Subject: Remote-controlled mower for our hire fleet

We hire out grounds machines, and our customers mow orchards, verges and steep banks. We want a radio-controlled four-wheel-drive petrol mower with electric wheel drives, so that the operator can stand off the slope. We would take 500 a year.

It should cut a nominal 550 mm, mow at 3.5 km/h or more, and climb and hold on 25 degree grass banks. Please give the wheels 1,000 W in all at 24 V, to suit our depot chargers. It has to work a six-hour day with refuelling but no mains socket. We need a lawn height of 45 mm or less and a rough height of 70 mm or more. Our fitters can set these before hire.

It must pass a 950 mm gate, stand in a 1,100 mm trailer bay, run under branches 500 mm above the ground, and weigh no more than 120 kg.

Use the 196 cc vertical-shaft engine that we already stock. Its foot takes three M8 bolts on a 203 mm circle, and its crankshaft is 25 mm with an 8 mm key and a 3/8-24 UNF thread in the end.

Hirers hit stumps and kerbs and leave machines in the rain. If the signal is lost or a stop is pressed, the engine must stop and the machine must stay where it is, on a bank too. Feet must be kept from the cutter and stones kept in. We will have it tested to ISO 5395. Fitters must be able to change cutting edges and a wheel drive with hand tools.

We assume that you have the usual shop for this trade, with machining, sheet metalwork, welding and prototype printing, and outside suppliers for forgings, mouldings, castings, rubber, gears, heat treatment, coating and electronics.

The designer's answer:

## What the bank asks of each wheel

The parts add up to about 111 kg, or 1,089 N, which I take for every load.

- **Climbing 25 degrees:** 460 N of slope and about 99 N of rolling drag (0.1 of the load) act on a 165 mm wheel radius. That is 92 N·m, or 23 N·m a wheel. If the lower pair carries 72% of the weight (an estimate), each of its wheels needs 33 N·m.
- **Turning on the spot:** with a sideways grip of 0.5, 0.5 × 1,089 × 0.32 = 174 N·m has to be overcome. Over a 740 mm track that is 19 N·m a wheel. The wheelbase, 640 mm, is kept shorter than the track for this reason.
- **Rough ground:** two diagonal wheels carry the machine, 545 N each.

## Main choices

| Question | Chosen | Alternative | Why it loses |
|---|---|---|---|
| Wheel drive | four 250 W gearmotors | one motor a side, with a chain | a 63 N·m peak on a 100 mm sprocket pulls 1.26 kN along 640 mm of chain, among clippings |
| Reduction | two spur stages | worm | at about 55% efficiency it gives 21 N·m, short of 33 |
| Cutting height | deck slides on the wheel brackets | cutter moves on the crankshaft | at a 40 mm cut the knives run 32 mm below the skirts |
| Cutter | bar with swinging knives | one-piece blade | a stump loads the crankshaft directly |
| Six hours' current | engine-driven alternator | more batteries | 2.5 times the batteries brings the mass to about 123 kg |

## Motors that clear the deck

A 550 mm cut fixes the width. The knives sweep 548 mm inside skirts 566 mm apart, which leaves 9 mm a side. A motor in line with the axle would reach from 113 to 217 mm above the floor, straight through the deck's top at 160 mm. So the motor sits 66 mm above the axle, and its flange clears the deck by 18 mm at the upper setting. The gearbox lies outside the skirt, and its nose reaches 20 mm into the wheel rim.

The stages are 10 to 80 and 12 to 70 teeth, 46.7 to 1 together. A motor gives 0.8 N·m at 3,000 rpm, so the wheel gets 0.8 × 46.7 × 0.9 = 34 N·m at 64 rpm, or 4.0 km/h. The peak is 63 N·m. At that peak the 17 mm axle, taken as only 14 mm round because of its keyseats, sees 117 MPa in torsion. Its outer 6203 bearing carries about 1.0 kN from the wheel and 0.9 kN from the teeth. A turn on two wheels pushes 272 N sideways at the tread, which adds 272 × 165 / 34.8 = 1.3 kN. The sum, 3.2 kN, stays below a static rating near 4.8 kN. The same push brings the axle's bending to about 210 MPa at the hub's keyseat. With the torsion that makes √(210² + 3 × 117²) = 292 MPa, below the yield of about 750 MPa of quenched and tempered 42CrMo4. Fatigue at the keyseat's notch, under the nut's preload, is still to be worked out.

A spring-applied 1 N·m brake on each motor holds 47 N·m at the wheel. The lower wheels need 27 N·m on the bank.

## Two heights

Each gearbox bracket slides on the skirt, on two pins in one slot. The slot's ends are the 40 and 80 mm settings. An M8 jack screw moves each corner in 32 turns, and two M8 bolts clamp it. The skirts go down with the knives and stay 8 mm below the cut.

With the deck up, the skirts end 72 mm above the ground, which would let a shoe in. So a side guard of 4 mm steel closes each side to 32 mm, as at the lower height. It is welded to the wheel brackets, which don't rise with the deck. Each bracket has a separate half, because the corners are set one at a time, and the halves stand 4 mm apart. Below the brackets the tyres fill the gap: 32 mm up, a tyre is 2 × √(165² − 133²) = 195 mm long, and a bracket is 196 mm wide.

## A cutter for stumps

The bar hangs on the crankshaft through a keyed adapter. At 3,200 rpm the tips run at 92 m/s. A knife of 0.19 kg, with its centre at 214 mm, pulls 0.19 × 0.214 × 335² = 4.6 kN on its pivot. The knives can swing all round, clear of the bar's bolts.

The engine shakes the deck at 53 Hz. A 5 mm doubler and 38 mm ribs round the engine's foot should lift the deck's lowest resonance to about 100 Hz, which is an estimate still to be tested.

## Current for a day

Level mowing takes about 109 N × 1.1 m/s ÷ (0.9 × 0.8) = 167 W, and the controls take 36 W. A 500 W alternator covers that through a Z-section belt. Two 12 V, 20 Ah batteries carry the peaks. With all four motors at rated load the draw is 52 A against the alternator's 18 A, and at the other 34 A the batteries give only about half their 20 Ah, so they last about 18 minutes of such climbing at best.

## Materials and processes

| Pieces | Material | Process | What it asks of the shape |
|---|---|---|---|
| Deck, ribs, nut plates, brackets, guards | S235, 2 to 10 mm | laser, brake, weld, powder | corner reliefs, straight bends |
| Battery and control boxes | DC01, 1.5 mm | laser, brake, powder | bends that can be reached in order |
| Gear case and cover | A380 | die casting, then boring | 2 degree draft, even walls |
| Layshaft, gears | 16MnCr5 | turn, hob, case-harden, grind | stock on seats |
| Axle | 42CrMo4 | turn, mill, grind | one collar |
| Hub, pulleys, adapter | C45 | turn, broach | keyways open at both ends |
| Blade bar | S355, 6 mm | laser, ream, zinc | flat and symmetrical |
| Knives | 42CrMo4, 4 mm | laser, bend, harden, grind | 10 mm bend radii |
| Flaps | natural rubber, 4 mm | steel-rule die | one flat outline |

At 500 machines a year the sheet pieces need no press tools. The gearbox castings run to 2,000 a year each, which suits a die. I buy the engine, motors with brakes, wheels, alternator, belt, batteries, radio, switchgear, bearings and seals.

## Leads and stopping

The motors move 40 mm against the deck, so their 7 mm leads hang in loops that never bend tighter than 28 mm. The radio's antenna stands outside the steel boxes.

The stop button, the transmitter's stop switch, a lost signal and the main switch all act alike. They open the motor bridges, set the brakes, drop the contactor and short the engine's magneto.

## Assembly and service

1. Weld and coat the deck, and the brackets with their jack lugs and side guards.
2. Build each gearmotor, bolt it to its bracket and then to the skirt, run in the jack screw and fit the wheel.
3. Fit the engine, alternator, belt, guards and cutter.
4. Fit the flaps, boxes, wiring and batteries.

A knife comes off with one lock nut. A corner comes off as a unit. Its jack screw is held captive by a collar set in high-strength thread-locker, which would have to be heated to free the screw from a closed hole. So the jack lug has a slot open toward the middle of the deck, and the corner slides off the screw. The slot leaves two prongs about 11 mm wide and 8 mm thick. Even with a corner's whole 545 N on the washer's edge, 8 mm out, they see 545 × 8 / 235 = 19 MPa, less than the 545 × 30 / 511 = 32 MPa at the lug's weld. A motor can also come off alone once its wheel is off, but the rear ones need 24.5 mm of withdrawal and have about 15 mm to a screw of the fan filter, so the filter comes off first.

## Check against the brief

| Target | Verdict |
|---|---|
| Nominal 550 mm cut | met: 548 mm swept |
| 3.5 km/h | met: 4.0 km/h at rated torque |
| Climb 25 degrees | rated torque on a straight climb narrowly missed once fuelled, by estimate: dry, 34 against 33 N·m at the lower wheels is a thin margin on an estimated share of the weight, and fuel, oil and the flywheel brake use it up once they add about 1 kg, so the reduction must rise, for which 4.0 against 3.5 km/h leaves room; turning there needs about 52 N·m, which only the 63 N·m peak covers, for a time that the motors' heating has yet to set; grip and engine oiling to be tested |
| Hold on the bank | brake torque met, 47 against 27 N·m; grip to be tested |
| 24 V, 1,000 W | met: 4 × 250 W; the depot chargers are to be checked against the charging socket, which takes 2 A behind a 3 A fuse |
| Six hours without mains | to be tested; depends on the share of climbing |
| Heights | met: 40 and 80 mm |
| 950 mm gate, 1,100 mm bay, 500 mm branches | met: 844 wide, 970 long, 426 high with the transmitter off the lid |
| 120 kg | met: about 111 kg dry, which leaves 9 kg for fuel, oil and the flywheel brake |
| Stocked engine | met for its foot and shaft; room for the flywheel brake under its cowl is to be checked |
| Engine stops on command or lost signal | missed for the cutter, which runs down freely with the engine. It needs a spring-set brake on the flywheel, held off electrically and set by every stop; its torque, run-down time and added current are to be worked out and tested. The cut of the ignition is to be tested too |
| Feet kept out | sides closed to 32 mm at both heights, by the skirts at the lower and by the side guards at the upper (72 − 40 = 32). In front only a rubber flap stands between a shoe and the knives, which is to be tested at both heights; if a shoe gets past it, the front needs a rigid guard |
| Stones, stumps, kerbs, rain | to be tested |
| ISO 5395 | to be tested; skirts and run-down are the likely objections |
| Hand tools | met for knives, for motors, with the wheel off and for a rear one the filter too, and for a whole corner, which slides off its jack screw |
| 500 a year | processes chosen for it; not costed |

There are three more weak spots. The side guards stay 32 mm above the ground at the upper height too, so they meet kerbs sooner than the skirts would. A stump caught inside one in a turn bends it outward at about 180 N on its free end (173 mm³ × 235 MPa ÷ 220 mm). One wheel alone can push sideways with 272 N, so the guard must get a stiffening flange, carried onto its bracket, before release. The boxes shade the antenna toward the right, so range must be checked on that side. A jack screw forced against the stop at the lower height starts to bend the pins or lug above about 7 N·m, by estimate, where normal turning takes 1 to 2, so the fitters must be given a torque limit or the screw a stop of its own.

## A cutter that runs on

The model that follows has no flywheel brake yet. The brake holds up its release, and so do the higher reduction and the side guards' flanges, which are missing too.

design.py (build123d, millimetres) builds the pieces and their assembly, and ends with product, the parts list, where each made piece names the folder of its shop programs. Its other words: bodies: what moves as one, the first standing still; joins: how the copies of a body hold; joints: a tree, each at 0 in the pose drawn; stops: copies that meet at the end of a range; couples: gears, screws, belts and cables; rolls: how it runs on the floor; cables: drawn only; order: each copy with the way it comes from, and how far; show: about six seconds of the product at work; along: threaded on before the wire is fixed; yearly: how many are made in a year; spec: the ratings, loads, sizes and flows of such a product; drives: what moves each axis. Part 1 of 4:

FILE: design.py
"""Radio-controlled four-wheel-drive mower: petrol engine, 550 mm cut, four 24 V geared wheel drives."""
import functools
from collections import Counter
from math import acos, asin, atan2, cos, degrees, hypot, pi, radians, sin, sqrt, tan

from build123d import *


# ---- Running gear
TYRE_D, TYRE_W, TRACK, WHEELBASE = 330, 90, 740, 640
LUGS, LUG_START, SPEWS = 12, 26.2, 24
SPEW_RINGS, SPEW_TIP, WALL_RIBS = (124, 140), 7, (104, 118)  # radii on the sidewall
LUG_ROWS = [(-7, -31, -16, 0, 16), (3, -32, -11, 0, 16), (12, -23, 4, 0.5, 17), (22, -8, 17, 2, 21), (33, 6, 26, 4.5, 32), (40, 9, 28, 8, 43), (45, 10, 29, 16, 33)]  # across, from, to, top and root under the tread
CASING = [(69, 8), (61, 4.5), (52, 3), (42, 3), (33, 5), (25, 9.5), (19, 16), (14.5, 26), (12, 38)]  # under the tread, within the width
RIM_D, RIM_W, RIM_LIP_D, RIM_T = 152, 64, 176, 2  # 6 inch split rim
AXLE_Z = TYRE_D / 2
CUT_HEIGHT, HEIGHT_RANGE = 80, 40

# ---- Deck; its origin, and that of all that stands on it, is the middle of its top face
DECK_W, DECK_L, DECK_T, DECK_Z = 572, 856, 3, 160
SKIRT, LIP = 88, 36
FLAP_W, FLAP_H, FLAP_T, TONGUES, SLIT_W, SLIT_H = 558, 104, 4, 6, 2, 68
STRIP_L, STRIP_H, STRIP_T, FLAP_BOLTS, FLAP_PITCH, FLAP_BOLT_DROP = 558, 32, 3, 11, 52, 18
FLAP_HOLES = [((k - (FLAP_BOLTS - 1) / 2) * FLAP_PITCH, 0) for k in range(FLAP_BOLTS)]
CRANK_Y, ENGINE_PCD, ENGINE_HOLE = 85, 203, 100  # vertical-shaft mower engine foot, three M8
DOUBLER_L, DOUBLER_T = 210, 5
BEAM_T, BEAM_H, BEAM_SPAN, BEAM_Y = 6, 38, 202, 200  # the ribs round the engine's foot: the deck rings at about 100 Hz, the engine runs at 53
RIB_Y, RIB_H = (-380, -226, 380), 45
NUT_PLATE_L, NUT_PLATE_H, NUT_PLATE_T = 196, 56, 10
HEIGHT_BOLT_SPAN = 168  # two clamp bolts, level with the lower guide pin
GUIDE_D, GUIDE_L, GUIDE_SLOT, GUIDE_PITCH, GUIDE_DROP = 8, 20, 8.4, 34, 35  # two pins in one greased slot, in line with the jack screw
JACK_OFFSET, JACK_REACH, JACK_RISE, JACK_L = 66, 22, 4.5, 65  # from the axle, the skirt and the deck
JACK_LUG_W, JACK_LUG_T, JACK_LUG_FLARE = 30, 8, 20  # it widens toward its weld, which leaves the gearbox bolt's seat free
CLIP_X, CLIP_Y, CLIP_REACH = 238, (-180, 60, 222), 14
M4, M5, M6, M8 = 4.5, 5.5, 6.6, 9  # clearance holes
CLINCH_M5, CLINCH_M6, WELD_M8 = 6.4, 8.7, 10.5  # holes for clinch nuts and DIN 929 weld nuts
EDGE_BREAK = 0.3  # on the cut edges of blanks that are too long for the tumbler

# ---- Wheel drive; z runs outward along the axle from the bracket's face, y is up
BRACKET_W, BRACKET_T, BRACKET_TOP, BRACKET_BOTTOM = 196, 8, 32, -110  # its foot is carried down square, round the height slots
COUNTERSINK_D, SUNK_HEAD_D = 19, 17.92  # ISO 10642 M8, under the face that slides on the skirt
SIDE_GUARD_T, SIDE_GUARD_H, SIDE_GUARD_PLAY = 4, (100, 52), 2  # its height at the bracket and at the middle, where the halves pass each other
MOTOR_RISE, MOTOR_D, MOTOR_FLANGE_D, MOTOR_FLANGE_T, MOTOR_CAN_L, MOTOR_CAP_L = 66, 101, 105, 12, 52, 13
MOTOR_SPIGOT_D, MOTOR_PCD, MOTOR_SCREW_ANGLES, MOTOR_TEETH = 26, 92, (32, 112, 192), 10
BRAKE_D, BRAKE_L, BRAKE_PROUD = 58, 14, 8  # sunk in the motor's end cap
PINION_TEETH, SHIFT, BACKLASH, HUB_FILLET = 12, 0.4, 0.06, 1
FIRST_MODULE, FIRST_TEETH, FIRST_Z, FIRST_HUB_D, FIRST_HUB_Z = 0.8, 80, (17, 24), 18, 12
FINAL_MODULE, FINAL_TEETH, FINAL_Z, FINAL_HUB_D, FINAL_HUB_Z = 1.25, 70, (25, 37), 30, 19
BIG_BEARING, SMALL_BEARING, SEAL = (17, 40, 12), (8, 22, 7), (25, 35, 7)  # 6203, 608, DIN 3760: bore, outside, width
INNER_SEAT_Z, OUTER_SEAT_Z, JOURNAL_FIT, SEAT_FIT, SLIP_FIT = 4, 39, 0.006, 0.02, 0.01
END_FLOAT = 0.2  # behind the inner bearings, for the tolerances of seats and gasket
# one ring of each bearing is tight: k5 shafts in H7 seats, but the outer 6203 is N7 in the cover and is clamped on a g6 seat
INNER_SEAT, OUTER_SEAT, SMALL_SEAT = BIG_BEARING[1] + SLIP_FIT, BIG_BEARING[1] - SEAT_FIT, SMALL_BEARING[1] + SLIP_FIT
LAY_SEAT_D, LAY_PINION_Z, LAY_KEY, LAY_KEY_Z = 10, (24, 38), (3, 3, 10), 17.5  # keys to DIN 6885 A
GEAR_KEY, GEAR_KEY_Z, HUB_KEY, HUB_KEY_Z = (5, 5, 18), 29, (5, 5, 25), 66.5
KEY_DEPTHS = {3: (1.8, 1.4), 5: (3, 2.3), 8: (4, 3.3)}  # DIN 6885: in the shaft, in the hub
COLLAR_D, AXLE_THREAD, AXLE_END_Z, CENTRE_DEPTH = 23, 12, 100, 2.8
JOINT_Z, GASKET_T, FIRST_TOP_Z, FINAL_TOP_Z, NOSE_Z, LUG_TOP_Z = 16, 0.5, 28, 41.5, 59, 24.5
CASE_WALL, CASE_RIM, CASE_DRAFT, LUG_D, BOSS_D, CASE_FILLET = 3, 4.5, 2, 17, 12, 1.5
UPPER_LUGS, LOWER_LUGS = [(-73, 18), (73, 18)], [(-48, -42), (48, -42)]
CASE_SCREW, DOWELS, DOWEL_D = (0, -60), [(-57, -19), (57, -19)], 4
HUB_D, HUB_T, HUB_PCD, HUB_PILOT_D, HUB_END_Z = 88, 10, 70, 30, 82
DRIVE_X = DECK_W / 2 + BRACKET_T
WHEEL_Z = TRACK / 2 - DRIVE_X
FIRST_CENTRES = FIRST_MODULE * (MOTOR_TEETH + FIRST_TEETH) / 2
FINAL_CENTRES = FINAL_MODULE * (PINION_TEETH + FINAL_TEETH) / 2
LAY_ANGLE = asin((FINAL_CENTRES**2 + MOTOR_RISE**2 - FIRST_CENTRES**2) / (2 * FINAL_CENTRES * MOTOR_RISE))
LAY, MOTOR = (FINAL_CENTRES * cos(LAY_ANGLE), FINAL_CENTRES * sin(LAY_ANGLE)), (0, MOTOR_RISE)
BAYS = [(0, 0, 47), (*LAY, 34.5), (*MOTOR, 28)]  # room round the final gear, the first gear and the motor's pilot
FINAL_BAYS = [(0, 0, 46.7), (*LAY, 16)]

# ---- Cutter and alternator; heights from the floor
SWATH, KNIFE_PIVOT, KNIFE_T, KNIFE_W, KNIFE_HEEL_R, KNIFE_HOLE = 550, 160, 4, 36, 24, 20
KNIFE_DROP, KNIFE_KNEE, KNIFE_SLOPE, KNIFE_BEND_R = 7, 28, 18, 10  # cranked, so that its bolt's head runs above the cut
KNIFE_LEAD, KNIFE_BEVEL, KNIFE_LAND, LIFT_L, LIFT_ANGLE = 8, 25, 0.5, 14, 22  # the edge leads, the lift wing trails
PIVOT_D, PIVOT_L, PIVOT_HEAD_D, PIVOT_HEAD_T, PIVOT_FLATS = 19.7, 4.6, 32, 5, 27  # the knife's shoulder bolt
PIVOT_THREAD, PIVOT_PLAIN, PIVOT_END, PIVOT_HOLE, PIVOT_COUNTERSINK = 10, 5, 21, 10.1, 11.5
BAR_T, BAR_W, BAR_END_W, BAR_BOLT_SPAN, BLADE_WASHER = 6, 76, 44, 64, (10.5, 40, 5)
ADAPTER_D, ADAPTER_T, ADAPTER_HUB_D = 88, 10, 42
CRANK_D, CRANK_KEY, CRANK_KEY_Z, CRANK_END_Z = 25, (8, 7, 40), 120, 93  # 3/8-24 UNF in the shaft's end
BELT_Z, ENGINE_PULLEY_D, ALTERNATOR_PULLEY_D = 134.5, 90, 63  # datum diameters
ENGINE_HUB_DROP, ALTERNATOR_HUB_D, ALTERNATOR_HUB_RISE, RECESS_D, RECESS_DEPTH, PULLEY_WASHER = 7, 28, 12, 26, 8, (6.6, 24, 4)
GROOVE_W, GROOVE_DEPTH, GROOVE_ANGLE, GROOVE_RISE, PULLEY_W, BELT_H = 9.7, 9, 38, 2, 15, 6  # ISO 4183 section Z
SMALL_PULLEY_D, SMALL_GROOVE_ANGLE = 80, 34  # ISO 4183 section Z: the belt's wedge closes on pulleys up to this size
ALTERNATOR_Y, ALTERNATOR_D, ALTERNATOR_H, ALTERNATOR_PCD, ALTERNATOR_SPIGOT_D = -140, 110, 95, 70, 40
ALTERNATOR_SHAFT_D, ALTERNATOR_KEY, SLACKEN, TAKE_UP = 15, (5, 5, 14), 20, 10
PLATE_W, PLATE_L, PLATE_T, PLATE_BOLT_SPAN = 136, 148, 4, (116, 92)
GUARD_T, GUARD_WALL, GUARD_HOLE, GUARD_PLAY, GUARD_SLIT, GUARD_BOLT_DROP = 2, 31, 46, 0.1, 0.5, 22
GUARD_BOLT_Y = (-180, 0), (110, 170)  # of the belt guard and the pulley guard
BAR_Z = CUT_HEIGHT + KNIFE_DROP + KNIFE_T + 0.5
ADAPTER_Z = BAR_Z + BAR_T
RIM_Z = BELT_Z - PULLEY_W / 2
CRANK_SHOULDER_Z, ALTERNATOR_SHOULDER_Z = RIM_Z + PULLEY_W, RIM_Z + PULLEY_W + ALTERNATOR_HUB_RISE
ALTERNATOR_END_Z = RIM_Z + RECESS_DEPTH + 1
ALTERNATOR_KEY_Z = (ALTERNATOR_END_Z + ALTERNATOR_SHOULDER_Z) / 2

# ---- Boxes; heights from the deck
BOX_T, COVER_PLAY, LID_PLAY = 1.5, 0.6, 0.5
LID_SIDE_PLAY = 0.1  # the lid's screwed lips lie on the walls, and spring by what the bends are off
BOX_W, BOX_FRONT, BOX_BACK, BOX_H, SLOPE, COVER_LIP, TAB_W = 367, -418, -272, 157, 16.5, 13, 25
COVER_SCREW_X, COVER_SCREW_H, PANEL_ROW = 171, 50, 76
BREAKER_X, BREAKER_WINDOW, STOP_D, METER_X, METER_WINDOW = -76, (25, 56), 19, 74, (56.4, 30.4)
BREAKER_NOSE, TOGGLE_AT, TOGGLE_THROW = (18, 45), (-6, -4), 40
BOOT_T, BOOT_RIM, BOOT_GRIP = 3, 7, 0.6  # the gasket round the main switch
TRAY_W, TRAY_DROP, TRAY_WALLS, TRAY_ENDS = 38, 72, (12, 24), (-81, 46)
RAIL_W, RAIL_DROP, RAIL_L, RAIL_LIP = 35, 61, 23, 9  # EN 60715 rail width
RAIL_FOOT_W, RAIL_FOOT_H, RAIL_SCREWS = 22, 186, [(-51, 146), (-51, 177)]
VENTS, VENT_PITCH, VENT_SIZE, VENT_X, VENT_H = 7, 14, (6, 30), 142, (35, 165)
HOOD_W, HOOD_H, HOOD_BACK, HOOD_ACCESS, HOOD_GROMMET = 144, 130, -226, 16, (0, -204)  # inside the alternator's hood
FAN_Y, FAN_H, FAN_SIZE, FAN_T, FAN_SCREWS, FAN_HOLE, FILTER_T = -347, 57, 92, 25, 82.5, 86, 7
LEAD_Y, LEAD_H, GROMMET_HOLE, GROMMET_BORE = -335, 125, 24, 18
SOCKET_Y, SOCKET_H, SOCKET_D = -380, 130, 16
LINK_GROMMETS = [(62, 133), (-12, 175)]
CONTACTOR_AT, FUSE_AT, CHARGE_FUSE_AT, RECEIVER_AT, SWITCHGEAR_SPAN = (115, 120), (0, 110), (102, 170), (-135, 150), 60
NECK_W, WING_W, WING_FRONT, WING_BACK, LID_H, LID_LIP, LID_SCREW_Y, LID_SCREW_H = 334, 426, -214, -76, 202, 18, (-190, -96), 190
ANTENNA_Y, ANTENNA_H, ANTENNA_D, ANTENNA_L = -122, 140, 10, 50  # on the left wing, whose wall is its ground plane
SMA_D, SMA_PITCH, SMA_HOLE, SMA_FLATS, SMA_NUT_T = 6.35, 25.4 / 36, 6.6, 8, 2  # SMA bulkhead socket, 1/4-36 UNS
SMA_PROUD, SMA_GRIP, SMA_BEHIND = 9.5, 4.5, 12  # its thread outside the wall and in the antenna, and its ferrule
LID_LAP, LID_SEAL, SEAL_INSET = 10, (3, 3), 2  # over the control cover
RATING_PLATE, RATING_AT = (86, 62, 0.5), (-164, 112)
BATTERY, BATTERY_X, BATTERY_Y, PAD_T, BATTERY_TAB_W, BATTERY_TAB_H = (77, 181, 167), 122.5, -174, 3, 60, 14  # 12 V 20 Ah block
BATTERY_CASE = BATTERY[0] - 1, BATTERY[1] - 1  # under its lid
HOLD_L, HOLD_W, HOLD_H, HOLD_T, HOLD_NOTCH, HOLD_Y, HOLD_ROD_X, BATTERY_PLAY = 394, 30, 22, 2, 8, -148, 186, 0.5
SINK_L, SINK_W, SINK_H, SINK_Y, SINK_FOOT, SINK_FOOT_T, SINK_BASE_T = 224, 96, 30, -344, 18, 3, 5
FINS, FIN_PITCH, FIN_T, FIN_H, SINK_RAIL_W, SINK_RAIL_H, SINK_LAND_W = 7, 11, 2, 20, 8, 4, 24
THERMAL_T, THERMAL_GAP = 2, 1.6
BOARD_T, BOARD_SCREW_X = 1.6, (-105, -35, 35, 105)
MOTOR_PLUGS, SUPPLY_TERMINALS = [(-64, 27), (-42, 27), (42, 27), (64, 27)], [(-9, 32), (9, 32)]
SIGNAL_ROW, RECEIVER_PLUG_X, BRAKE_PLUGS = -32, -29, [(-104, 16), (-104, 24), (104, 24), (104, 16)]  # all pins stand clear of the sink's land
SIGNAL_PLUGS = {"main switch": -104, "fan 1": -88, "charge": -74, "ignition": -52, "stop": 20, "meter": 47, "contactor": 68, "fan 2": 88}
POST_X, POST_Y, POST_W, POST_H, POST_FOOT, POST_T, POST_SCREW_H = 260, -62, 38, 124, 62, 5, (92, 112)
THROTTLE_H, THROTTLE_REACH, THROTTLE_LEVER, THROTTLE_THREAD = 120, 44, 70, 13
TRANSMITTER_AT, TRANSMITTER_TURN = (55, -168), 52
BATTERY_Z = BOX_T + PAD_T
HOLD_TOP = BATTERY_Z + BATTERY[2] + HOLD_H - HOLD_NOTCH
BOARD_H = BOX_T + SINK_H + SINK_RAIL_H
PANEL = Plane((0, BOX_FRONT, BOX_H), x_dir=(1, 0, 0), z_dir=(0, -sin(radians(SLOPE)), cos(radians(SLOPE))))
PANEL_L = (BOX_BACK - BOX_FRONT - 1) / cos(radians(SLOPE))

SIDES, ORIGIN, UP, DOWN = (-1, 1), [(0, 0)], (0, 0, 1), (0, 0, -1)
CORNERS = [(side, end) for end in SIDES for side in SIDES]


def circle_of(count, pcd, start=0, centre=(0, 0)):
    angles = [radians(start + 360 * k / count) for k in range(count)]
    return [(centre[0] + pcd / 2 * cos(a), centre[1] + pcd / 2 * sin(a)) for a in angles]


def four(span_x, span_y, centre=(0, 0)):
    return [(centre[0] + i * span_x / 2, centre[1] + j * span_y / 2) for i, j in CORNERS]


ENGINE_BOLTS = circle_of(3, ENGINE_PCD, 90)
MOTOR_SCREWS = [circle_of(1, MOTOR_PCD, angle)[0] for angle in MOTOR_SCREW_ANGLES]
MOTOR_BOSSES = [(MOTOR[0] + x, MOTOR[1] + y) for x, y in MOTOR_SCREWS]
CASE_SCREWS = [*MOTOR_BOSSES, CASE_SCREW]
ALTERNATOR_SCREWS = circle_of(3, ALTERNATOR_PCD, 90)
WHEEL_BOLTS = circle_of(4, HUB_PCD, 45)
BAR_BOLTS = circle_of(2, BAR_BOLT_SPAN)
HEIGHT_BOLTS = [(s * HEIGHT_BOLT_SPAN / 2, -GUIDE_PITCH / 2) for s in SIDES]
GUIDE_PINS = [(JACK_OFFSET, s * GUIDE_PITCH / 2) for s in SIDES]
JACKS = four(DECK_W - 2 * JACK_REACH, WHEELBASE - 2 * JACK_OFFSET)
PLATE_BOLTS = four(*PLATE_BOLT_SPAN, (0, ALTERNATOR_Y + (SLACKEN - TAKE_UP) / 2))
GUARD_BOLTS = [[(y, -GUARD_BOLT_DROP) for y in ys] for ys in GUARD_BOLT_Y]
BOX_BOLTS, FLOOR_BOLTS = four(280, 88, (0, -354)), four(380, 100, (0, -145))
SINK_BOLTS = four(140, SINK_W + SINK_FOOT + 1)
SINK_DECK_BOLTS = [(x, y + SINK_Y) for x, y in SINK_BOLTS]
BOARD_SCREWS = [(x, s * (SINK_W - SINK_RAIL_W) / 2) for s in SIDES for x in BOARD_SCREW_X]
HOLD_RODS = [(s * HOLD_ROD_X, HOLD_Y) for s in SIDES]
CLIPS = [(s * CLIP_X, y) for s in SIDES for y in CLIP_Y]
POST_BOLTS = [(0, -22), (0, -48)]
POST_DECK_BOLTS = [(POST_X + x, POST_Y + y) for x, y in POST_BOLTS]
DECK_NUTS = PLATE_BOLTS + FLOOR_BOLTS + BOX_BOLTS + SINK_DECK_BOLTS + CLIPS + POST_DECK_BOLTS
SWITCHGEAR_LUGS = circle_of(2, SWITCHGEAR_SPAN)
SWITCHGEAR_SCREWS = circle_of(2, SWITCHGEAR_SPAN, 90, CONTACTOR_AT) + circle_of(2, SWITCHGEAR_SPAN, 0, FUSE_AT) + circle_of(2, SWITCHGEAR_SPAN, 0, CHARGE_FUSE_AT)


# ================================================================ features that many pieces use
def rod(d, z0, z1, places=ORIGIN, on=Plane.XY, mode=Mode.ADD):
    with Locations(*[on.location * Pos(x, y, (z0 + z1) / 2) for x, y in places]):
        Cylinder(d / 2, abs(z1 - z0), mode=mode)


def bore(d, z0, z1, places=ORIGIN, on=Plane.XY):
    rod(d, z0, z1, places, on, Mode.SUBTRACT)


def block(xs, ys, zs, r=0, on=Plane.XY, mode=Mode.ADD):
    """A box between the limits given, with its upright edges rounded by r."""
    with BuildSketch(on.offset(min(zs))) as plan:
        with Locations((sum(xs) / 2, sum(ys) / 2)):
            size = abs(xs[1] - xs[0]), abs(ys[1] - ys[0])
            RectangleRounded(*size, r) if r else Rectangle(*size)
    extrude(plan.sketch, abs(zs[1] - zs[0]), dir=on.z_dir, mode=mode)


def pocket(xs, ys, zs, r=0, on=Plane.XY):
    block(xs, ys, zs, r, on, Mode.SUBTRACT)


def about(size, centre=0):
    return centre - size / 2, centre + size / 2


def outline(points, on=Plane.XY):
    """A face through points (x, y), or (x, y, r) where the corner is rounded."""
    face = Face(Wire.make_polygon([p[:2] for p in points]))
    for x, y, r in (p for p in points if len(p) > 2):
        face = face.fillet_2d(r, [face.vertices().sort_by_distance((x, y, 0))[0]])
    return on * (face if face.normal_at().Z > 0 else -face)


def turn(profile, mode=Mode.ADD):
    """Revolves the half section (r, z) about z."""
    revolve(outline(profile, Plane.XZ), Axis.Z, mode=mode)


def wrapped(circles, grow=0, z=0):
    """The face inside a band laid round circles (x, y, r), which are listed anticlockwise."""
    pairs = list(zip(circles, circles[1:] + circles[:1]))
    normals = [atan2(b[1] - a[1], b[0] - a[0]) - acos((a[2] - b[2]) / hypot(b[0] - a[0], b[1] - a[1])) for a, b in pairs]
    at = lambda c, angle: (c[0] + (c[2] + grow) * cos(angle), c[1] + (c[2] + grow) * sin(angle), z)
    edges = []
    for (a, b), arrive, leave in zip(pairs, normals[-1:] + normals, normals):
        edges.append(Edge.make_three_point_arc(at(a, arrive), at(a, arrive + (leave - arrive) % (2 * pi) / 2), at(a, leave)))
        edges.append(Edge.make_line(at(a, leave), at(b, leave)))
    return Face(Wire(edges))


def strip(line, t, on=Plane.XY):
    """The section of sheet t thick along a centre line with square corners, bent at an inside radius of t."""
    ways = [(Vector(b) - Vector(a)).normalized() for a, b in zip(line, line[1:])]
    faces = {1: [], -1: []}
    for point, before, after in zip(line, ways[:1] + ways, ways + ways[-1:]):
        hand = round(before.cross(after).Z)
        left = Vector(UP).cross(before + after if hand else after) * t / 2
        for side, points in faces.items():
            corner = Vector(point) + left * side
            points.append((corner.X, corner.Y, t if hand == side else 2 * t) if hand else (corner.X, corner.Y))
    return outline(faces[1] + faces[-1][::-1], on)


def fold(a, b, out, up, leg, t, angle=90, wider=0, mitres=(0, 0), r=None):
    """A bend of inside radius r, or t, on the edge a to b of a plate's inner face, and its flat leg. The plate runs toward out and turns toward up."""
    a, b, out, up = Vector(a), Vector(b), Vector(out), Vector(up)
    axis, along = Axis(a + up * (r or t), out.cross(up)), (b - a).normalized()
    revolve(Face(Wire.make_polygon([a, b, b - up * t, a - up * t])), axis, angle)
    if leg:
        a, b = a - along * wider, b + along * wider
        flat = Face(Wire.make_polygon([a, b, b + out * leg - along * mitres[1], a + out * leg + along * mitres[0]]))
        add(Solid.extrude(flat, -up * t).rotate(axis, angle))


def break_edges(sheet, t, size, shortest=0):
    """Chamfers the outline and the windows of sheet t thick, on both faces. Corner reliefs stay as cut, and so do round holes, which clinch nuts and grommets grip."""
    skins = [face for face in sheet.faces() if 2 * face.area > t * sum(edge.length for edge in face.edges())]
    rims = Counter(edge for face in skins for edge in face.edges() if not edge.is_closed and edge.length > max(5 * t, shortest))
    if size:
        chamfer([edge for edge, faces in rims.items() if faces == 1], size)


def tip_radius(module, teeth, shift):
    return module * (teeth / 2 + 1 + shift)


def gear(module, teeth, shift, z):
    """A 20 degree involute spur gear's outline at height z, with a tooth on +x."""
    pressure, pitch = radians(20), module * teeth / 2
    base, tip = pitch * cos(pressure), tip_radius(module, teeth, shift)
    root = tip - 2.25 * module
    involute = lambda angle: tan(angle) - angle
    half_thickness = (module * (pi / 2 + 2 * shift * tan(pressure)) - BACKLASH) / (2 * pitch)
    half = lambda r: half_thickness + involute(pressure) - involute(acos(min(base / r, 1)))
    at = lambda r, angle: (r * cos(angle), r * sin(angle), z)
    start, edges = max(base, root), []
    flank = (start, (start + tip) / 2, tip)
    for k in range(teeth):
        a, following = 2 * pi * k / teeth, 2 * pi * (k + 1) / teeth
        edges.append(Edge.make_three_point_arc(*[at(r, a - half(r)) for r in flank]))
        edges.append(Edge.make_line(at(tip, a - half(tip)), at(tip, a + half(tip))))
        edges.append(Edge.make_three_point_arc(*[at(r, a + half(r)) for r in flank[::-1]]))
        floor = at(start, a + half(start)), at(root, (a + following) / 2), at(start, following - half(start))
        edges.append(Edge.make_three_point_arc(*floor) if start > root else Edge.make_line(floor[0], floor[2]))
    return Face(Wire(edges))


def key_face(key, shaft_d, z):
    """A parallel key's outline on the floor of its seat, on the +x side of a shaft."""
    with BuildSketch(Plane.YZ.offset(shaft_d / 2 - KEY_DEPTHS[key[0]][0])) as face:
        with Locations((0, z)):
            SlotOverall(key[2], key[0], rotation=90)
    return face.sketch


def keyseat(key, shaft_d, z):
    extrude(key_face(key, shaft_d, z), key[1], mode=Mode.SUBTRACT)


def keyway_reach(key, shaft_d):
    return shaft_d / 2 + KEY_DEPTHS[key[0]][1]


def keyway(key, shaft_d, zs):
    pocket((0, keyway_reach(key, shaft_d)), about(key[0]), zs)


def hexagon(across, z0, z1, places=ORIGIN, mode=Mode.ADD):
    with BuildSketch(Plane.XY.offset(z0)) as plan:
        with Locations(*places):
            RegularPolygon(across / 2, 6, major_radius=False)
    extrude(plan.sketch, z1 - z0, mode=mode)


def plain_bore(d, z0, z1, lead=0.5):
    """The inside of a hub's half section, from its top to its bottom, with a lead-in at both mouths."""
    return [(d / 2 + lead, z1), (d / 2, z1 - lead), (d / 2, z0 + lead), (d / 2 + lead, z0)]


# ================================================================ deck
def make_deck(edge=EDGE_BREAK):
    t = DECK_T
    flat_x, flat_y = DECK_W / 2 - 2 * t, DECK_L / 2 - 2 * t
    with BuildPart() as deck:
        with BuildSketch():
            Rectangle(2 * flat_x, 2 * flat_y)
            with GridLocations(2 * flat_x, 2 * flat_y, 2, 2):
                Rectangle(2 * t, 2 * t, mode=Mode.SUBTRACT)  # corner reliefs
            with Locations((0, CRANK_Y)):
                Circle(ENGINE_HOLE / 2, mode=Mode.SUBTRACT)
                with Locations(*ENGINE_BOLTS):
                    Circle(M8 / 2, mode=Mode.SUBTRACT)
            with Locations((0, ALTERNATOR_Y + (SLACKEN - TAKE_UP) / 2)):
                SlotCenterToCenter(SLACKEN + TAKE_UP, ALTERNATOR_PCD + 18, rotation=90, mode=Mode.SUBTRACT)
            with Locations(*DECK_NUTS):
                Circle(CLINCH_M6 / 2, mode=Mode.SUBTRACT)
            with Locations(*JACKS):
                Circle(WELD_M8 / 2, mode=Mode.SUBTRACT)
            with Locations(*HOLD_RODS):
                Circle(M6 / 2, mode=Mode.SUBTRACT)
        extrude(amount=-t)
        for s in SIDES:
            fold((s * flat_x, t - flat_y, -t), (s * flat_x, flat_y - t, -t), (s, 0, 0), DOWN, SKIRT - 2 * t, t, wider=2 * t - 0.5)
            fold((t - flat_x, s * flat_y, -t), (flat_x - t, s * flat_y, -t), (0, s, 0), DOWN, LIP - 2 * t, t, wider=2 * t - 0.5)
        bore(M8, *about(DECK_W), [(end * (WHEELBASE / 2 - y), z - GUIDE_DROP) for end in SIDES for y, z in HEIGHT_BOLTS + GUIDE_PINS], Plane.YZ)
        bore(CLINCH_M6, *about(DECK_L), [(x, -FLAP_BOLT_DROP) for x, _ in FLAP_HOLES], Plane.XZ)
        break_edges(deck, t, edge)
    return deck.part


def make_engine_doubler():
    with BuildPart() as doubler:
        block(about(BEAM_SPAN), (BEAM_Y - CRANK_Y - DOUBLER_L, BEAM_Y - CRANK_Y), (0, DOUBLER_T), 6)
        bore(ENGINE_HOLE, 0, DOUBLER_T)
        bore(M8, 0, DOUBLER_T, ENGINE_BOLTS)
    return doubler.part


def make_belt_rib(edge=EDGE_BREAK):
    """Runs past the engine and the alternator, and is a side wall of the belt's housing."""
    with BuildPart() as rib:
        block((RIB_Y[1], BEAM_Y), (-DECK_T - BEAM_H, -DECK_T), (0, BEAM_T))
        bore(M6, 0, BEAM_T, sum(GUARD_BOLTS, []))
        break_edges(rib, BEAM_T, edge)
    return rib.part


def make_engine_rib(edge=EDGE_BREAK):
    half, corner = DECK_W / 2 - DECK_T - 0.5, 2 * DECK_T
    right = [(half, -BEAM_H, 3), (half, -corner), (half - corner, 0)]  # clear of the skirts' bends
    with BuildPart() as rib:
        extrude(outline(right + [(-p[0], *p[1:]) for p in right[::-1]]), BEAM_T)
        break_edges(rib, BEAM_T, edge)
    return rib.part


def make_cross_rib(edge=EDGE_BREAK):
    half = DECK_W / 2 - DECK_T - NUT_PLATE_T
    with BuildPart() as rib:
        extrude(outline([(-half, 0), (-half, -RIB_H, 3), (half, -RIB_H, 3), (half, 0)]), DECK_T)
        break_edges(rib, DECK_T, edge)
    return rib.part


def make_nut_plate():
    with BuildPart() as plate:
        block(about(NUT_PLATE_L), about(NUT_PLATE_H), (0, NUT_PLATE_T), 4)
        bore(8, 0, NUT_PLATE_T, HEIGHT_BOLTS)  # tapped M8
        bore(GUIDE_D - SEAT_FIT, 0, NUT_PLATE_T, GUIDE_PINS)
    return plate.part


def flap_outline():
    """Seen from outside, with the origin on the middle bolt."""
    top, bottom = STRIP_H / 2, STRIP_H / 2 - FLAP_H
    points = [(FLAP_W / 2, bottom, 3), (FLAP_W / 2, top, 3), (-FLAP_W / 2, top, 3), (-FLAP_W / 2, bottom, 3)]
    for k in range(1, TONGUES):
        left, right = about(SLIT_W, FLAP_W * (k / TONGUES - 0.5))
        points += [(left, bottom, 3), (left, bottom + SLIT_H, 0.8), (right, bottom + SLIT_H, 0.8), (right, bottom, 3)]
    return points


def make_flap():
    with BuildPart() as flap:
        extrude(outline(flap_outline()), FLAP_T)
        bore(M6, 0, FLAP_T, FLAP_HOLES)
    return flap.part


def make_clamp_strip(edge=EDGE_BREAK):
    with BuildPart() as clamp:
        block(about(STRIP_L), about(STRIP_H), (0, STRIP_T), 3)
        bore(M6, 0, STRIP_T, FLAP_HOLES)
        break_edges(clamp, STRIP_T, edge)
    return clamp.part


# ================================================================ wheel drive
def make_motor_bracket():
    half, shoulder = BRACKET_W / 2, UPPER_LUGS[1][0] + 11
    middle = DECK_Z - GUIDE_DROP - HEIGHT_RANGE / 2 - AXLE_Z
    with BuildPart() as bracket:
        with BuildSketch():
            add(outline([(-half, BRACKET_BOTTOM, 12), (half, BRACKET_BOTTOM, 12), (half, -15, 30), (shoulder, BRACKET_TOP, 14), (-shoulder, BRACKET_TOP, 14), (-half, -15, 30)]))
            with Locations(MOTOR):
                Circle(MOTOR_FLANGE_D / 2 + 1, mode=Mode.SUBTRACT)
            with Locations(*[(s * JACK_OFFSET, middle) for s in SIDES]):  # a guide slot for either hand; its ends are the two cutting heights
                SlotOverall(HEIGHT_RANGE + GUIDE_PITCH + GUIDE_D + 0.1, GUIDE_SLOT, rotation=90, mode=Mode.SUBTRACT)
            with Locations(*[(x, middle + y) for x, y in HEIGHT_BOLTS]):
                SlotCenterToCenter(HEIGHT_RANGE + 4, M8, rotation=90, mode=Mode.SUBTRACT)
        extrude(amount=-BRACKET_T)
        bore(M8, -BRACKET_T, 0, UPPER_LUGS + LOWER_LUGS)
        drafted(COUNTERSINK_D, -BRACKET_T, (COUNTERSINK_D - M8) / 2 - BRACKET_T, LOWER_LUGS, 45, Mode.SUBTRACT)
    return bracket.part


def make_jack_lug():
    """Reaches from the bracket over the deck, which hangs from it by the jack screw; the origin is on that screw."""
    apex = JACK_LUG_W / 2 / sin(radians(JACK_LUG_FLARE))
    root = (apex + JACK_REACH) * tan(radians(JACK_LUG_FLARE))
    with BuildPart() as lug:
        extrude(outline([(-JACK_REACH, -root), (apex, 0, JACK_LUG_W / 2), (-JACK_REACH, root)]), JACK_LUG_T)
        with BuildSketch():  # open toward the middle of the deck, so that the corner slides off the screw
            with Locations((JACK_LUG_W / 2, 0)):
                SlotCenterToCenter(JACK_LUG_W, GUIDE_SLOT)
        extrude(amount=JACK_LUG_T, mode=Mode.SUBTRACT)
    return lug.part


def make_side_guard():
    """Half of one side's guard, welded to the bracket's edge; it stays down when the deck rises. The origin is on the axle."""
    near, far = BRACKET_W / 2, WHEELBASE / 2 - SIDE_GUARD_PLAY
    low = DECK_Z - SKIRT - HEIGHT_RANGE - AXLE_Z  # where the skirts end at the lower height
    with BuildPart() as plate:
        extrude(outline([(near, low, 12), (far, low, 3), (far, low + SIDE_GUARD_H[1], 3), (near, low + SIDE_GUARD_H[0])]), SIDE_GUARD_T)
    return plate.part


def drafted(d, z0, z1, places=ORIGIN, draft=CASE_DRAFT, mode=Mode.ADD):
    """A boss or cored hole that is d across at z0 and narrows toward z1."""
    with BuildSketch(Plane.XY.offset(z0)) as base:
        with Locations(*places):
            Circle(d / 2)
    for face in base.sketch.faces():
        centre, narrow = face.center(), d / 2 - abs(z1 - z0) * tan(radians(draft))
        add(Solid.make_cone(d / 2, narrow, abs(z1 - z0), Plane(centre, z_dir=(0, 0, z1 - z0))), mode=mode)


def tapered(circles, grow, z0, z1, mode=Mode.ADD, r=0):
    """A drafted wall or room round circles, widest at z0, with its far edge rounded by r."""
    face = wrapped(circles, grow, z0)
    wall = extrude(face if z1 > z0 else -face, abs(z1 - z0), taper=CASE_DRAFT, mode=Mode.PRIVATE).solid()
    add(wall.fillet(r, wall.edges().group_by(Axis.Z)[-1 if z1 > z0 else 0]) if r else wall, mode=mode)


def ears():
    """Each boss of the gearbox as a circle (x, y, r), and a point in the wall that carries it."""
    for d, places in ((LUG_D, UPPER_LUGS + LOWER_LUGS), (BOSS_D, CASE_SCREWS + DOWELS)):
        for x, y in places:
            *centre, r = min(BAYS, key=lambda bay: hypot(x - bay[0], y - bay[1]) - bay[2])
            root = Vector(centre) + (Vector(x, y) - Vector(centre)).normalized() * (r - 2)
            yield (x, y, d / 2), (root.X, root.Y)


def case_lugs(joint, flange, rib, top):
    """The bosses of both gearbox halves, from the joint face to top, each tied to the wall by a flange and a rib."""
    for (x, y, r), root in ears():
        drafted(2 * r, joint, top, [(x, y)])
        tapered([(x, y, r - 1.5), (*root, r + 2)], 0, joint, flange)
        tapered([(x, y, 2.2), (*root, 2.2)], 0, joint, rib)


@functools.cache
def case_skin(stock=0):
    with BuildPart() as skin:
        tapered(BAYS, CASE_RIM, JOINT_Z + stock, -stock)
        case_lugs(JOINT_Z + stock, JOINT_Z - 4, 2, -stock)
    return skin.part


@functools.cache
def case_casting(stock=0):
    """The gear case as cast, with stock on both faces and in the seats."""
    top, lay_top = JOINT_Z + stock, INNER_SEAT_Z + SMALL_BEARING[2]
    with BuildPart() as room:
        tapered(BAYS, 0, top, CASE_WALL, r=CASE_FILLET)
        drafted(BIG_BEARING[1] + 8, CASE_WALL, top, mode=Mode.SUBTRACT)
        drafted(SMALL_BEARING[1] + 7, CASE_WALL, lay_top, [LAY], mode=Mode.SUBTRACT)
        for inner, outer in zip(circle_of(6, BIG_BEARING[1] + 4, 150)[:4], circle_of(6, 2 * BAYS[0][2] + 8, 150)):
            tapered([(*inner, 1.5), (*outer, 1.5)], 0, CASE_WALL, JOINT_Z - 4, Mode.SUBTRACT)  # ribs
        for (_, d, _), place, mouth in ((BIG_BEARING, ORIGIN, top), (SMALL_BEARING, [LAY], lay_top)):
            drafted(d - 1, mouth, INNER_SEAT_Z + stock, place)
            drafted(0.75 * d, INNER_SEAT_Z + stock, CASE_WALL, place, 5)
        drafted(MOTOR_SPIGOT_D - 1, CASE_WALL, -stock, [MOTOR], 3)
        drafted(M8 - 1, top, -stock, UPPER_LUGS + LOWER_LUGS)
        drafted(3.6, top, JOINT_Z - 9, CASE_SCREWS + DOWELS)
    with BuildPart() as casting:
        add(case_skin(stock))
        add(room.part, mode=Mode.SUBTRACT)
    return casting.part


def seat(d, mouth, floor, place, lead=0.5):
    """A bored seat with a lead-in at its mouth."""
    bore(d, mouth, floor, [place])
    drafted(d + 2 * lead, mouth, mouth + (lead if floor > mouth else -lead), [place], 45, Mode.SUBTRACT)


def make_gear_case():
    with BuildPart() as case:
        add(case_casting())
        seat(INNER_SEAT, JOINT_Z, INNER_SEAT_Z, (0, 0))
        seat(SMALL_SEAT, INNER_SEAT_Z + SMALL_BEARING[2], INNER_SEAT_Z, LAY)
        seat(MOTOR_SPIGOT_D, 0, CASE_WALL, MOTOR)
        bore(M5, 0, JOINT_Z, MOTOR_BOSSES)
        bore(M8, 0, JOINT_Z, UPPER_LUGS + LOWER_LUGS)
        bore(5, 0, JOINT_Z, [CASE_SCREW])  # tapped M5
        bore(DOWEL_D - SEAT_FIT, 0, JOINT_Z, DOWELS)
    return case.part


COVER_Z = JOINT_Z + GASKET_T
COVER_ROOF_Z = FINAL_TOP_Z - CASE_WALL
BIG_FLOOR_Z, SMALL_FLOOR_Z = OUTER_SEAT_Z + BIG_BEARING[2], OUTER_SEAT_Z + SMALL_BEARING[2]


@functools.cache
def cover_skin(stock=0):
    with BuildPart() as skin:
        tapered(BAYS, CASE_RIM, COVER_Z - stock, FIRST_TOP_Z, r=CASE_FILLET)
        case_lugs(COVER_Z - stock, COVER_Z + 4, LUG_TOP_Z - 1, LUG_TOP_Z)
        tapered(FINAL_BAYS, CASE_WALL, COVER_Z, FINAL_TOP_Z, r=2 * CASE_FILLET)
        drafted(BIG_BEARING[1] + 8, FINAL_TOP_Z, BIG_FLOOR_Z + 3)
        drafted(SEAL[1] + 8, BIG_FLOOR_Z + 3, NOSE_Z)
        drafted(SMALL_BEARING[1] + 7, FINAL_TOP_Z, SMALL_FLOOR_Z + 4, [LAY])
        for inner, outer in zip(circle_of(6, BIG_BEARING[1] + 4, 150)[:4], circle_of(6, 2 * FINAL_BAYS[0][2] - 6, 150)):
            tapered([(*inner, 1.5), (*outer, 1.5)], 0, FINAL_TOP_Z, FINAL_TOP_Z + 6)  # ribs
    return skin.part


@functools.cache
def cover_casting(stock=0):
    """The gear cover as cast, with stock on the joint face and in the seats."""
    joint = COVER_Z - stock
    with BuildPart() as room:
        tapered(BAYS, 0, joint, FIRST_TOP_Z - 2.5, r=CASE_FILLET)
        tapered(FINAL_BAYS, 0, COVER_Z, COVER_ROOF_Z, r=CASE_FILLET)
        drafted(BIG_BEARING[1] - 1, COVER_ROOF_Z, BIG_FLOOR_Z - stock)
        drafted(SEAL[1] - 1, BIG_FLOOR_Z - stock, NOSE_Z)
        drafted(SMALL_BEARING[1] - 1, COVER_ROOF_Z, SMALL_FLOOR_Z - stock, [LAY])
        drafted(0.75 * SMALL_BEARING[1], SMALL_FLOOR_Z - stock, SMALL_FLOOR_Z + 1, [LAY], 5)
        drafted(M8 - 1, joint, LUG_TOP_Z, UPPER_LUGS + LOWER_LUGS)
        drafted(3.6, joint, LUG_TOP_Z, CASE_SCREWS + DOWELS, 3)
    with BuildPart() as casting:
        add(cover_skin(stock))
        add(room.part, mode=Mode.SUBTRACT)
    return casting.part


def make_gear_cover():
    with BuildPart() as cover:
        add(cover_casting())
        seat(OUTER_SEAT, COVER_ROOF_Z, BIG_FLOOR_Z, (0, 0))
        seat(SMALL_SEAT, COVER_ROOF_Z, SMALL_FLOOR_Z, LAY)
        seat(SEAL[1], NOSE_Z, BIG_FLOOR_Z, (0, 0))
        bore(M8, COVER_Z, LUG_TOP_Z, UPPER_LUGS + LOWER_LUGS)
        bore(M5, COVER_Z, LUG_TOP_Z, CASE_SCREWS)
        bore(DOWEL_D + 0.03, COVER_Z, LUG_TOP_Z, DOWELS)
    return cover.part


def make_case_gasket():
    with BuildPart() as gasket:
        with BuildSketch():
            add(wrapped(BAYS, CASE_RIM))
            for boss, root in ears():
                add(wrapped([boss, (*root, boss[2] + 1)]))
            add(wrapped(BAYS), mode=Mode.SUBTRACT)
        extrude(amount=GASKET_T)
        bore(M8, 0, GASKET_T, UPPER_LUGS + LOWER_LUGS)
        bore(M5, 0, GASKET_T, CASE_SCREWS)
        bore(DOWEL_D + 0.2, 0, GASKET_T, DOWELS)
    return gasket.part


def layshaft_profile(stock=0):
    """From the inner end outward; stock is left on the journals and the gear's seat for grinding."""
    journal, gear_seat, tip = (SMALL_BEARING[0] + JOURNAL_FIT) / 2 + stock, (LAY_SEAT_D + 0.02) / 2 + stock, tip_radius(FINAL_MODULE, PINION_TEETH, SHIFT)
    start, shoulder, (low, high) = INNER_SEAT_Z, INNER_SEAT_Z + SMALL_BEARING[2] + END_FLOAT, LAY_PINION_Z
    return [(journal - 0.5, start), (journal, start + 0.5), (journal, shoulder), (gear_seat - 0.3, shoulder), (gear_seat, shoulder + 0.3), (gear_seat, low), (tip, low),
            (tip, high), (5.5, high), (5.5, OUTER_SEAT_Z), (journal, OUTER_SEAT_Z), (journal, SMALL_FLOOR_Z - 0.5), (journal - 0.5, SMALL_FLOOR_Z)]


def make_layshaft():
    with BuildPart() as shaft:
        turn([(0, INNER_SEAT_Z), *layshaft_profile(), (0, SMALL_FLOOR_Z)])
        bore(30, *LAY_PINION_Z)
        extrude(gear(FINAL_MODULE, PINION_TEETH, SHIFT, LAY_PINION_Z[0]), LAY_PINION_Z[1] - LAY_PINION_Z[0])
        keyseat(LAY_KEY, LAY_SEAT_D, LAY_KEY_Z)
    return shaft.part


def gear_hub(d, end, web):
    """A hub that runs into the wheel's face with a fillet."""
    inside = web + (1 if web > end else -1)
    turn([(0, end), (d / 2, end), (d / 2, web, HUB_FILLET), (d / 2 + 2, web), (d / 2 + 2, inside), (0, inside)])


def make_first_gear():
    with BuildPart() as wheel:
        extrude(gear(FIRST_MODULE, FIRST_TEETH, -SHIFT, FIRST_Z[0]), FIRST_Z[1] - FIRST_Z[0])
        gear_hub(FIRST_HUB_D, FIRST_HUB_Z, FIRST_Z[0])
        turn([(0, FIRST_Z[1]), *plain_bore(LAY_SEAT_D, FIRST_HUB_Z, FIRST_Z[1]), (0, FIRST_HUB_Z)], Mode.SUBTRACT)
        keyway(LAY_KEY, LAY_SEAT_D, (FIRST_HUB_Z, FIRST_Z[1]))
    return wheel.part


def make_final_gear():
    with BuildPart() as wheel:
        extrude(gear(FINAL_MODULE, FINAL_TEETH, -SHIFT, FINAL_Z[0]), FINAL_Z[1] - FINAL_Z[0])
        gear_hub(FINAL_HUB_D, FINAL_HUB_Z, FINAL_Z[0])
        gear_hub(COLLAR_D + 1, OUTER_SEAT_Z, FINAL_Z[1])  # bears on the bearing's inner ring
        turn([(0, OUTER_SEAT_Z), *plain_bore(BIG_BEARING[0], FINAL_HUB_Z, OUTER_SEAT_Z), (0, FINAL_HUB_Z)], Mode.SUBTRACT)
        keyway(GEAR_KEY, BIG_BEARING[0], (FINAL_HUB_Z, OUTER_SEAT_Z))
    return wheel.part


def axle_profile(stock=0):
    """From the inner end outward, with stock on both seats for grinding. The nut clamps hub, outer bearing and final gear against the collar."""
    tight, sliding = (BIG_BEARING[0] + JOURNAL_FIT) / 2 + stock, (BIG_BEARING[0] - 0.02) / 2 + stock
    thread, collar, shoulder = AXLE_THREAD / 2, INNER_SEAT_Z + BIG_BEARING[2] + END_FLOAT, HUB_END_Z - 2
    return [(tight - 0.5, INNER_SEAT_Z), (tight, INNER_SEAT_Z + 0.5), (tight, collar), (COLLAR_D / 2, collar), (COLLAR_D / 2, FINAL_HUB_Z), (sliding, FINAL_HUB_Z),
            (sliding, shoulder - 0.5), (sliding - 0.5, shoulder), (thread, shoulder), (thread, AXLE_END_Z - 1.2), (thread - 1.2, AXLE_END_Z)]


def make_axle():
    with BuildPart() as axle:
        turn([(0, INNER_SEAT_Z), *axle_profile(), (CENTRE_DEPTH * tan(radians(30)), AXLE_END_Z), (0, AXLE_END_Z - CENTRE_DEPTH)])
        keyseat(GEAR_KEY, BIG_BEARING[0], GEAR_KEY_Z)
        keyseat(HUB_KEY, BIG_BEARING[0], HUB_KEY_Z)
    return axle.part


HUB_FACE_Z = WHEEL_Z - RIM_T


def hub_profile(stock=0):
    """From the nose, on which the seal runs, to the rim's pilot; stock is left on the nose for grinding."""
    nose, flange, pilot, back = SEAL[0] / 2 + stock, HUB_D / 2, (HUB_PILOT_D - 0.2) / 2, HUB_FACE_Z - HUB_T
    return [(nose - 0.5, BIG_FLOOR_Z), (nose, BIG_FLOOR_Z + 1), (nose, NOSE_Z + 2), (nose + 5, back), (flange - 0.5, back), (flange, back + 0.5),
            (flange, HUB_FACE_Z - 0.5), (flange - 0.5, HUB_FACE_Z), (pilot, HUB_FACE_Z), (pilot, HUB_END_Z - 1), (pilot - 1, HUB_END_Z)]


def make_hub():
    with BuildPart() as hub:
        turn(hub_profile() + plain_bore(BIG_BEARING[0], BIG_FLOOR_Z, HUB_END_Z))
        keyway(HUB_KEY, BIG_BEARING[0], (BIG_FLOOR_Z, HUB_END_Z))
        bore(8, HUB_FACE_Z - HUB_T, HUB_FACE_Z, WHEEL_BOLTS)  # tapped M8
    return hub.part


# ---- bought: the motor, with its origin on its mounting face
CAN_Z = -MOTOR_FLANGE_T - MOTOR_CAN_L
CAP_Z = CAN_Z - MOTOR_CAP_L
BRAKE_Z = CAP_Z - BRAKE_PROUD, CAP_Z - BRAKE_PROUD + BRAKE_L
OUTLET_R, OUTLET_Z = MOTOR_D / 2 + 10, CAN_Z - MOTOR_CAP_L / 2


def make_motor_flange():
    r, spigot = MOTOR_FLANGE_D / 2, (MOTOR_SPIGOT_D - 0.04) / 2
    with BuildPart() as flange:
        turn([(6.05, -MOTOR_FLANGE_T), (r, -MOTOR_FLANGE_T, 1), (r, 0, 2), (spigot, 0), (spigot, 2), (spigot - 0.5, 2.5), (6.05, 2.5)])
        turn([(r - 0.8, z) for z in about(1.2, -MOTOR_FLANGE_T / 2)] + [(r, z) for z in about(-1.2, -MOTOR_FLANGE_T / 2)], Mode.SUBTRACT)  # groove
        bore(5, -MOTOR_FLANGE_T, 0, MOTOR_SCREWS)
    return flange.part


def make_motor_can():
    with BuildPart() as can:
        rod(MOTOR_D, CAN_Z, -MOTOR_FLANGE_T)
        bore(MOTOR_D - 6, CAN_Z, -MOTOR_FLANGE_T)
        with BuildSketch(Plane.XY.offset(CAN_Z + 8)):  # four ferrite magnets
            Circle(MOTOR_D / 2 - 2)
            Circle(38.5, mode=Mode.SUBTRACT)
            with PolarLocations(0, 2):
                Rectangle(MOTOR_D, 14, mode=Mode.SUBTRACT)
                Rectangle(14, MOTOR_D, mode=Mode.SUBTRACT)
        extrude(amount=MOTOR_CAN_L - 14)
    return can.part


def make_motor_cap():
    r = MOTOR_D / 2 + 1
    with BuildPart() as cap:
        turn([(BRAKE_D / 2, CAP_Z - 1.5), (r, CAP_Z, 4), (r, CAN_Z), (r - 4, CAN_Z), (r - 4, CAP_Z + 3), (BRAKE_D / 2, CAP_Z + 3)])
        block(about(18), (r - 3, OUTLET_R), about(MOTOR_CAP_L - 2, OUTLET_Z), 3)  # lead outlet
        rod(8, CAP_Z - 3, CAP_Z + 1, circle_of(2, 80))  # tie bolts' heads
    return cap.part

def make_motor_brake():
    """Set by its springs and lifted by its coil; two screws in its back lift it by hand, to push the mower."""
    back, front = BRAKE_Z
    with BuildPart() as brake:
        turn([(0, back), (BRAKE_D / 2, back, 2), (BRAKE_D / 2, front), (5.05, front), (5.05, CAP_Z - 3), (0, CAP_Z - 3)])
        hexagon(3, back, back + 3, circle_of(2, 36), Mode.SUBTRACT)
    return brake.part


def make_motor_rotor():
    with BuildPart() as rotor:
        turn([(0, CAP_Z - 2.5), (5, CAP_Z - 2.5), (5, BRAKE_Z[1] + 0.2), (14, BRAKE_Z[1] + 0.2), (14, CAN_Z + 4), (30, CAN_Z + 4, 3), (30, CAN_Z + 10), (38, CAN_Z + 10), (38, -20), (30, -20), (30, -14, 3),
              (9, -14), (9, -MOTOR_FLANGE_T - 0.2), (6, -MOTOR_FLANGE_T - 0.2), (6, 8), (4, 10), (4, FIRST_Z[0] - 2), (0, FIRST_Z[0] - 2)])
        extrude(gear(FIRST_MODULE, MOTOR_TEETH, SHIFT, FIRST_Z[0] - 2), FIRST_Z[1] - FIRST_Z[0] + 2.5)
    return rotor.part


# ---- bought: the wheel, with its origin in its middle
def both_sides(points):
    """A section that is symmetric about z = 0, from its upper half."""
    return points + [(p[0], -p[1], *p[2:]) for p in points[::-1]]


def tread_lug():
    """One bar of the chevron tread, with flat facets from row to row."""
    rows = []
    for z, start, end, top, root in LUG_ROWS:
        crest, flank = sqrt((TYRE_D / 2 - top)**2 - max(start**2, end**2)), (root - top) / 8
        rows.append([(crest + top - root, start - flank, z), (crest, start, z), (crest, end, z), (crest + top - root, end + flank, z)])
    facets = [[a[k - 1], a[k], b[k], b[k - 1]] for a, b in zip(rows, rows[1:]) for k in range(4)]
    return Solid(Shell([Face(Wire.make_polygon(corners)) for corners in [rows[0], *facets, rows[-1]]])).fix()


def make_tyre():
    r, half, bead, lug = TYRE_D / 2, TYRE_W / 2, RIM_W / 2, tread_lug()
    inside = [(r - 19, 12), (r - 28, half - 18), (r - 47, half - 10), (RIM_D / 2, bead - 7)]
    outside = [(RIM_D / 2, bead), (RIM_LIP_D / 2 + 1, bead), *[(r - under, half - within) for under, within in CASING]]
    with BuildPart() as tyre:
        turn([*both_sides(outside), *both_sides(inside[::-1])[::-1]])
        with PolarLocations(0, LUGS, LUG_START):
            add(lug)
        with PolarLocations(0, LUGS, LUG_START + 180 / LUGS):
            add(lug.mirror(Plane.XY))
        for s in SIDES:
            for k, ring_r in enumerate(SPEW_RINGS):
                rod(1.6, s * (half - 11), s * (half + SPEW_TIP), circle_of(SPEWS, 2 * ring_r, 4 + 180 / SPEWS * k))  # moulding spews
            for rib_r in WALL_RIBS:
                turn([(rib_r - 2, s * (half - 6)), (rib_r + 2, s * (half - 6)), (rib_r + 0.8, s * (half - 2)), (rib_r - 0.8, s * (half - 2))])
    return tyre.part


def make_rim():
    r, lip, half, t = RIM_D / 2, RIM_LIP_D / 2, RIM_W / 2, RIM_T
    side = [(r, half), (lip - 2, half), (lip, half + 4), (lip - 2, half + 5), (lip - 3.5, half + t), (r - t, half + t, 3), (r - t, 14, 6), (r - 10, t, 4), (HUB_PILOT_D / 2, t)]
    with BuildPart() as rim:
        turn(both_sides(side))
        bore(M8, -t, t, WHEEL_BOLTS)
        hexagon(13, -t - 7, t + 5, circle_of(4, 112))  # the bolts that join its halves
        rod(8, -t - 12, 0, circle_of(4, 112))
        rod(8, 0, 30, circle_of(1, 118, 115))  # valve
    return rim.part


# ================================================================ cutter and alternator drive
def rim_profile(datum_d):
    """A pulley's rim from its lower face, where the origin is, to its upper."""
    angle = GROOVE_ANGLE if datum_d > SMALL_PULLEY_D else SMALL_GROOVE_ANGLE
    r, (under, over), slope = datum_d / 2 + GROOVE_RISE, about(GROOVE_W, PULLEY_W / 2), GROOVE_DEPTH * tan(radians(angle / 2))
    return [(r - 0.5, 0), (r, 0.5), (r, under), (r - GROOVE_DEPTH, under + slope), (r - GROOVE_DEPTH, over - slope), (r, over), (r, PULLEY_W - 0.5), (r - 0.5, PULLEY_W)]


ENGINE_PULLEY = [(ADAPTER_HUB_D / 2, -ENGINE_HUB_DROP), (ADAPTER_HUB_D / 2, 0), *rim_profile(ENGINE_PULLEY_D)]
ALTERNATOR_PULLEY = [*rim_profile(ALTERNATOR_PULLEY_D), (ALTERNATOR_HUB_D / 2, PULLEY_W), (ALTERNATOR_HUB_D / 2, PULLEY_W + ALTERNATOR_HUB_RISE)]
PULLEY_RECESS = [(RECESS_D / 2, RECESS_DEPTH), (RECESS_D / 2, 0.5), (RECESS_D / 2 + 0.5, 0)]  # takes the washer and the bolt's head


def make_engine_pulley():
    ends = -ENGINE_HUB_DROP, PULLEY_W
    with BuildPart() as wheel:
        turn(ENGINE_PULLEY + plain_bore(CRANK_D, *ends))
        keyway(CRANK_KEY, CRANK_D, ends)
    return wheel.part


def make_alternator_pulley():
    ends = RECESS_DEPTH, PULLEY_W + ALTERNATOR_HUB_RISE
    with BuildPart() as wheel:
        turn(ALTERNATOR_PULLEY + plain_bore(ALTERNATOR_SHAFT_D, *ends) + PULLEY_RECESS)
        keyway(ALTERNATOR_KEY, ALTERNATOR_SHAFT_D, ends)
    return wheel.part


def make_belt():
    wheels = [(0, CRANK_Y, ENGINE_PULLEY_D / 2), (0, ALTERNATOR_Y, ALTERNATOR_PULLEY_D / 2)]
    flank = BELT_H * tan(radians(GROOVE_ANGLE / 2))
    with BuildPart() as belt:
        extrude(wrapped(wheels, GROOVE_RISE), GROOVE_W / 2, both=True)
        inside = [wrapped(wheels, GROOVE_RISE - depth, z) for depth, z in ((0, -GROOVE_W / 2), (BELT_H, flank - GROOVE_W / 2), (BELT_H, GROOVE_W / 2 - flank), (0, GROOVE_W / 2))]
        loft(inside, ruled=True, mode=Mode.SUBTRACT)
    return belt.part


def adapter_profile():
    """From the face that carries the bar, where the origin is, up to the pulley."""
    flange, hub, top = ADAPTER_D / 2, ADAPTER_HUB_D / 2, RIM_Z - ENGINE_HUB_DROP - ADAPTER_Z
    return [(flange - 0.5, 0), (flange, 0.5), (flange, ADAPTER_T - 0.5), (flange - 0.5, ADAPTER_T), (hub + 2, ADAPTER_T), (hub, ADAPTER_T + 2), (hub, top - 0.5), (hub - 0.5, top)]


def make_blade_adapter():
    ends = 0, adapter_profile()[-1][1]
    with BuildPart() as adapter:
        turn(adapter_profile() + plain_bore(CRANK_D, *ends))
        keyway(CRANK_KEY, CRANK_D, ends)
        bore(8, 0, ADAPTER_T, BAR_BOLTS)  # tapped M8
    return adapter.part


KNIFE_PIVOTS = circle_of(2, 2 * KNIFE_PIVOT)


def bar_blank():
    middle = (0, 0, BAR_W / 2)
    with BuildPart() as blank:
        extrude(wrapped([(KNIFE_PIVOT, 0, BAR_END_W / 2), middle, (-KNIFE_PIVOT, 0, BAR_END_W / 2), middle]), BAR_T)
        bore(CRANK_D, 0, BAR_T)  # centres it on the crankshaft's end
        bore(M8, 0, BAR_T, BAR_BOLTS)
        bore(PIVOT_HOLE, 0, BAR_T, KNIFE_PIVOTS)
    return blank.part


def make_blade_bar():
    with BuildPart() as bar:
        add(bar_blank())
        drafted(PIVOT_COUNTERSINK, 0, (PIVOT_COUNTERSINK - PIVOT_HOLE) / 2, KNIFE_PIVOTS, 45, Mode.SUBTRACT)
        break_edges(bar, BAR_T, EDGE_BREAK)
    return bar.part


# The knife's origin is on its pivot, in the plane of the cut; it runs toward -y
KNIFE_EDGE_Y = -KNIFE_W / 2 - KNIFE_LEAD
KNIFE_L = int(sqrt((SWATH / 2)**2 - KNIFE_EDGE_Y**2)) - KNIFE_PIVOT
KNIFE_RAMP = (KNIFE_DROP - (2 * KNIFE_BEND_R + KNIFE_T) * (1 - cos(radians(KNIFE_SLOPE)))) / sin(radians(KNIFE_SLOPE))
KNIFE_FLAT_X = KNIFE_KNEE + (2 * KNIFE_BEND_R + KNIFE_T) * sin(radians(KNIFE_SLOPE)) + KNIFE_RAMP * cos(radians(KNIFE_SLOPE))
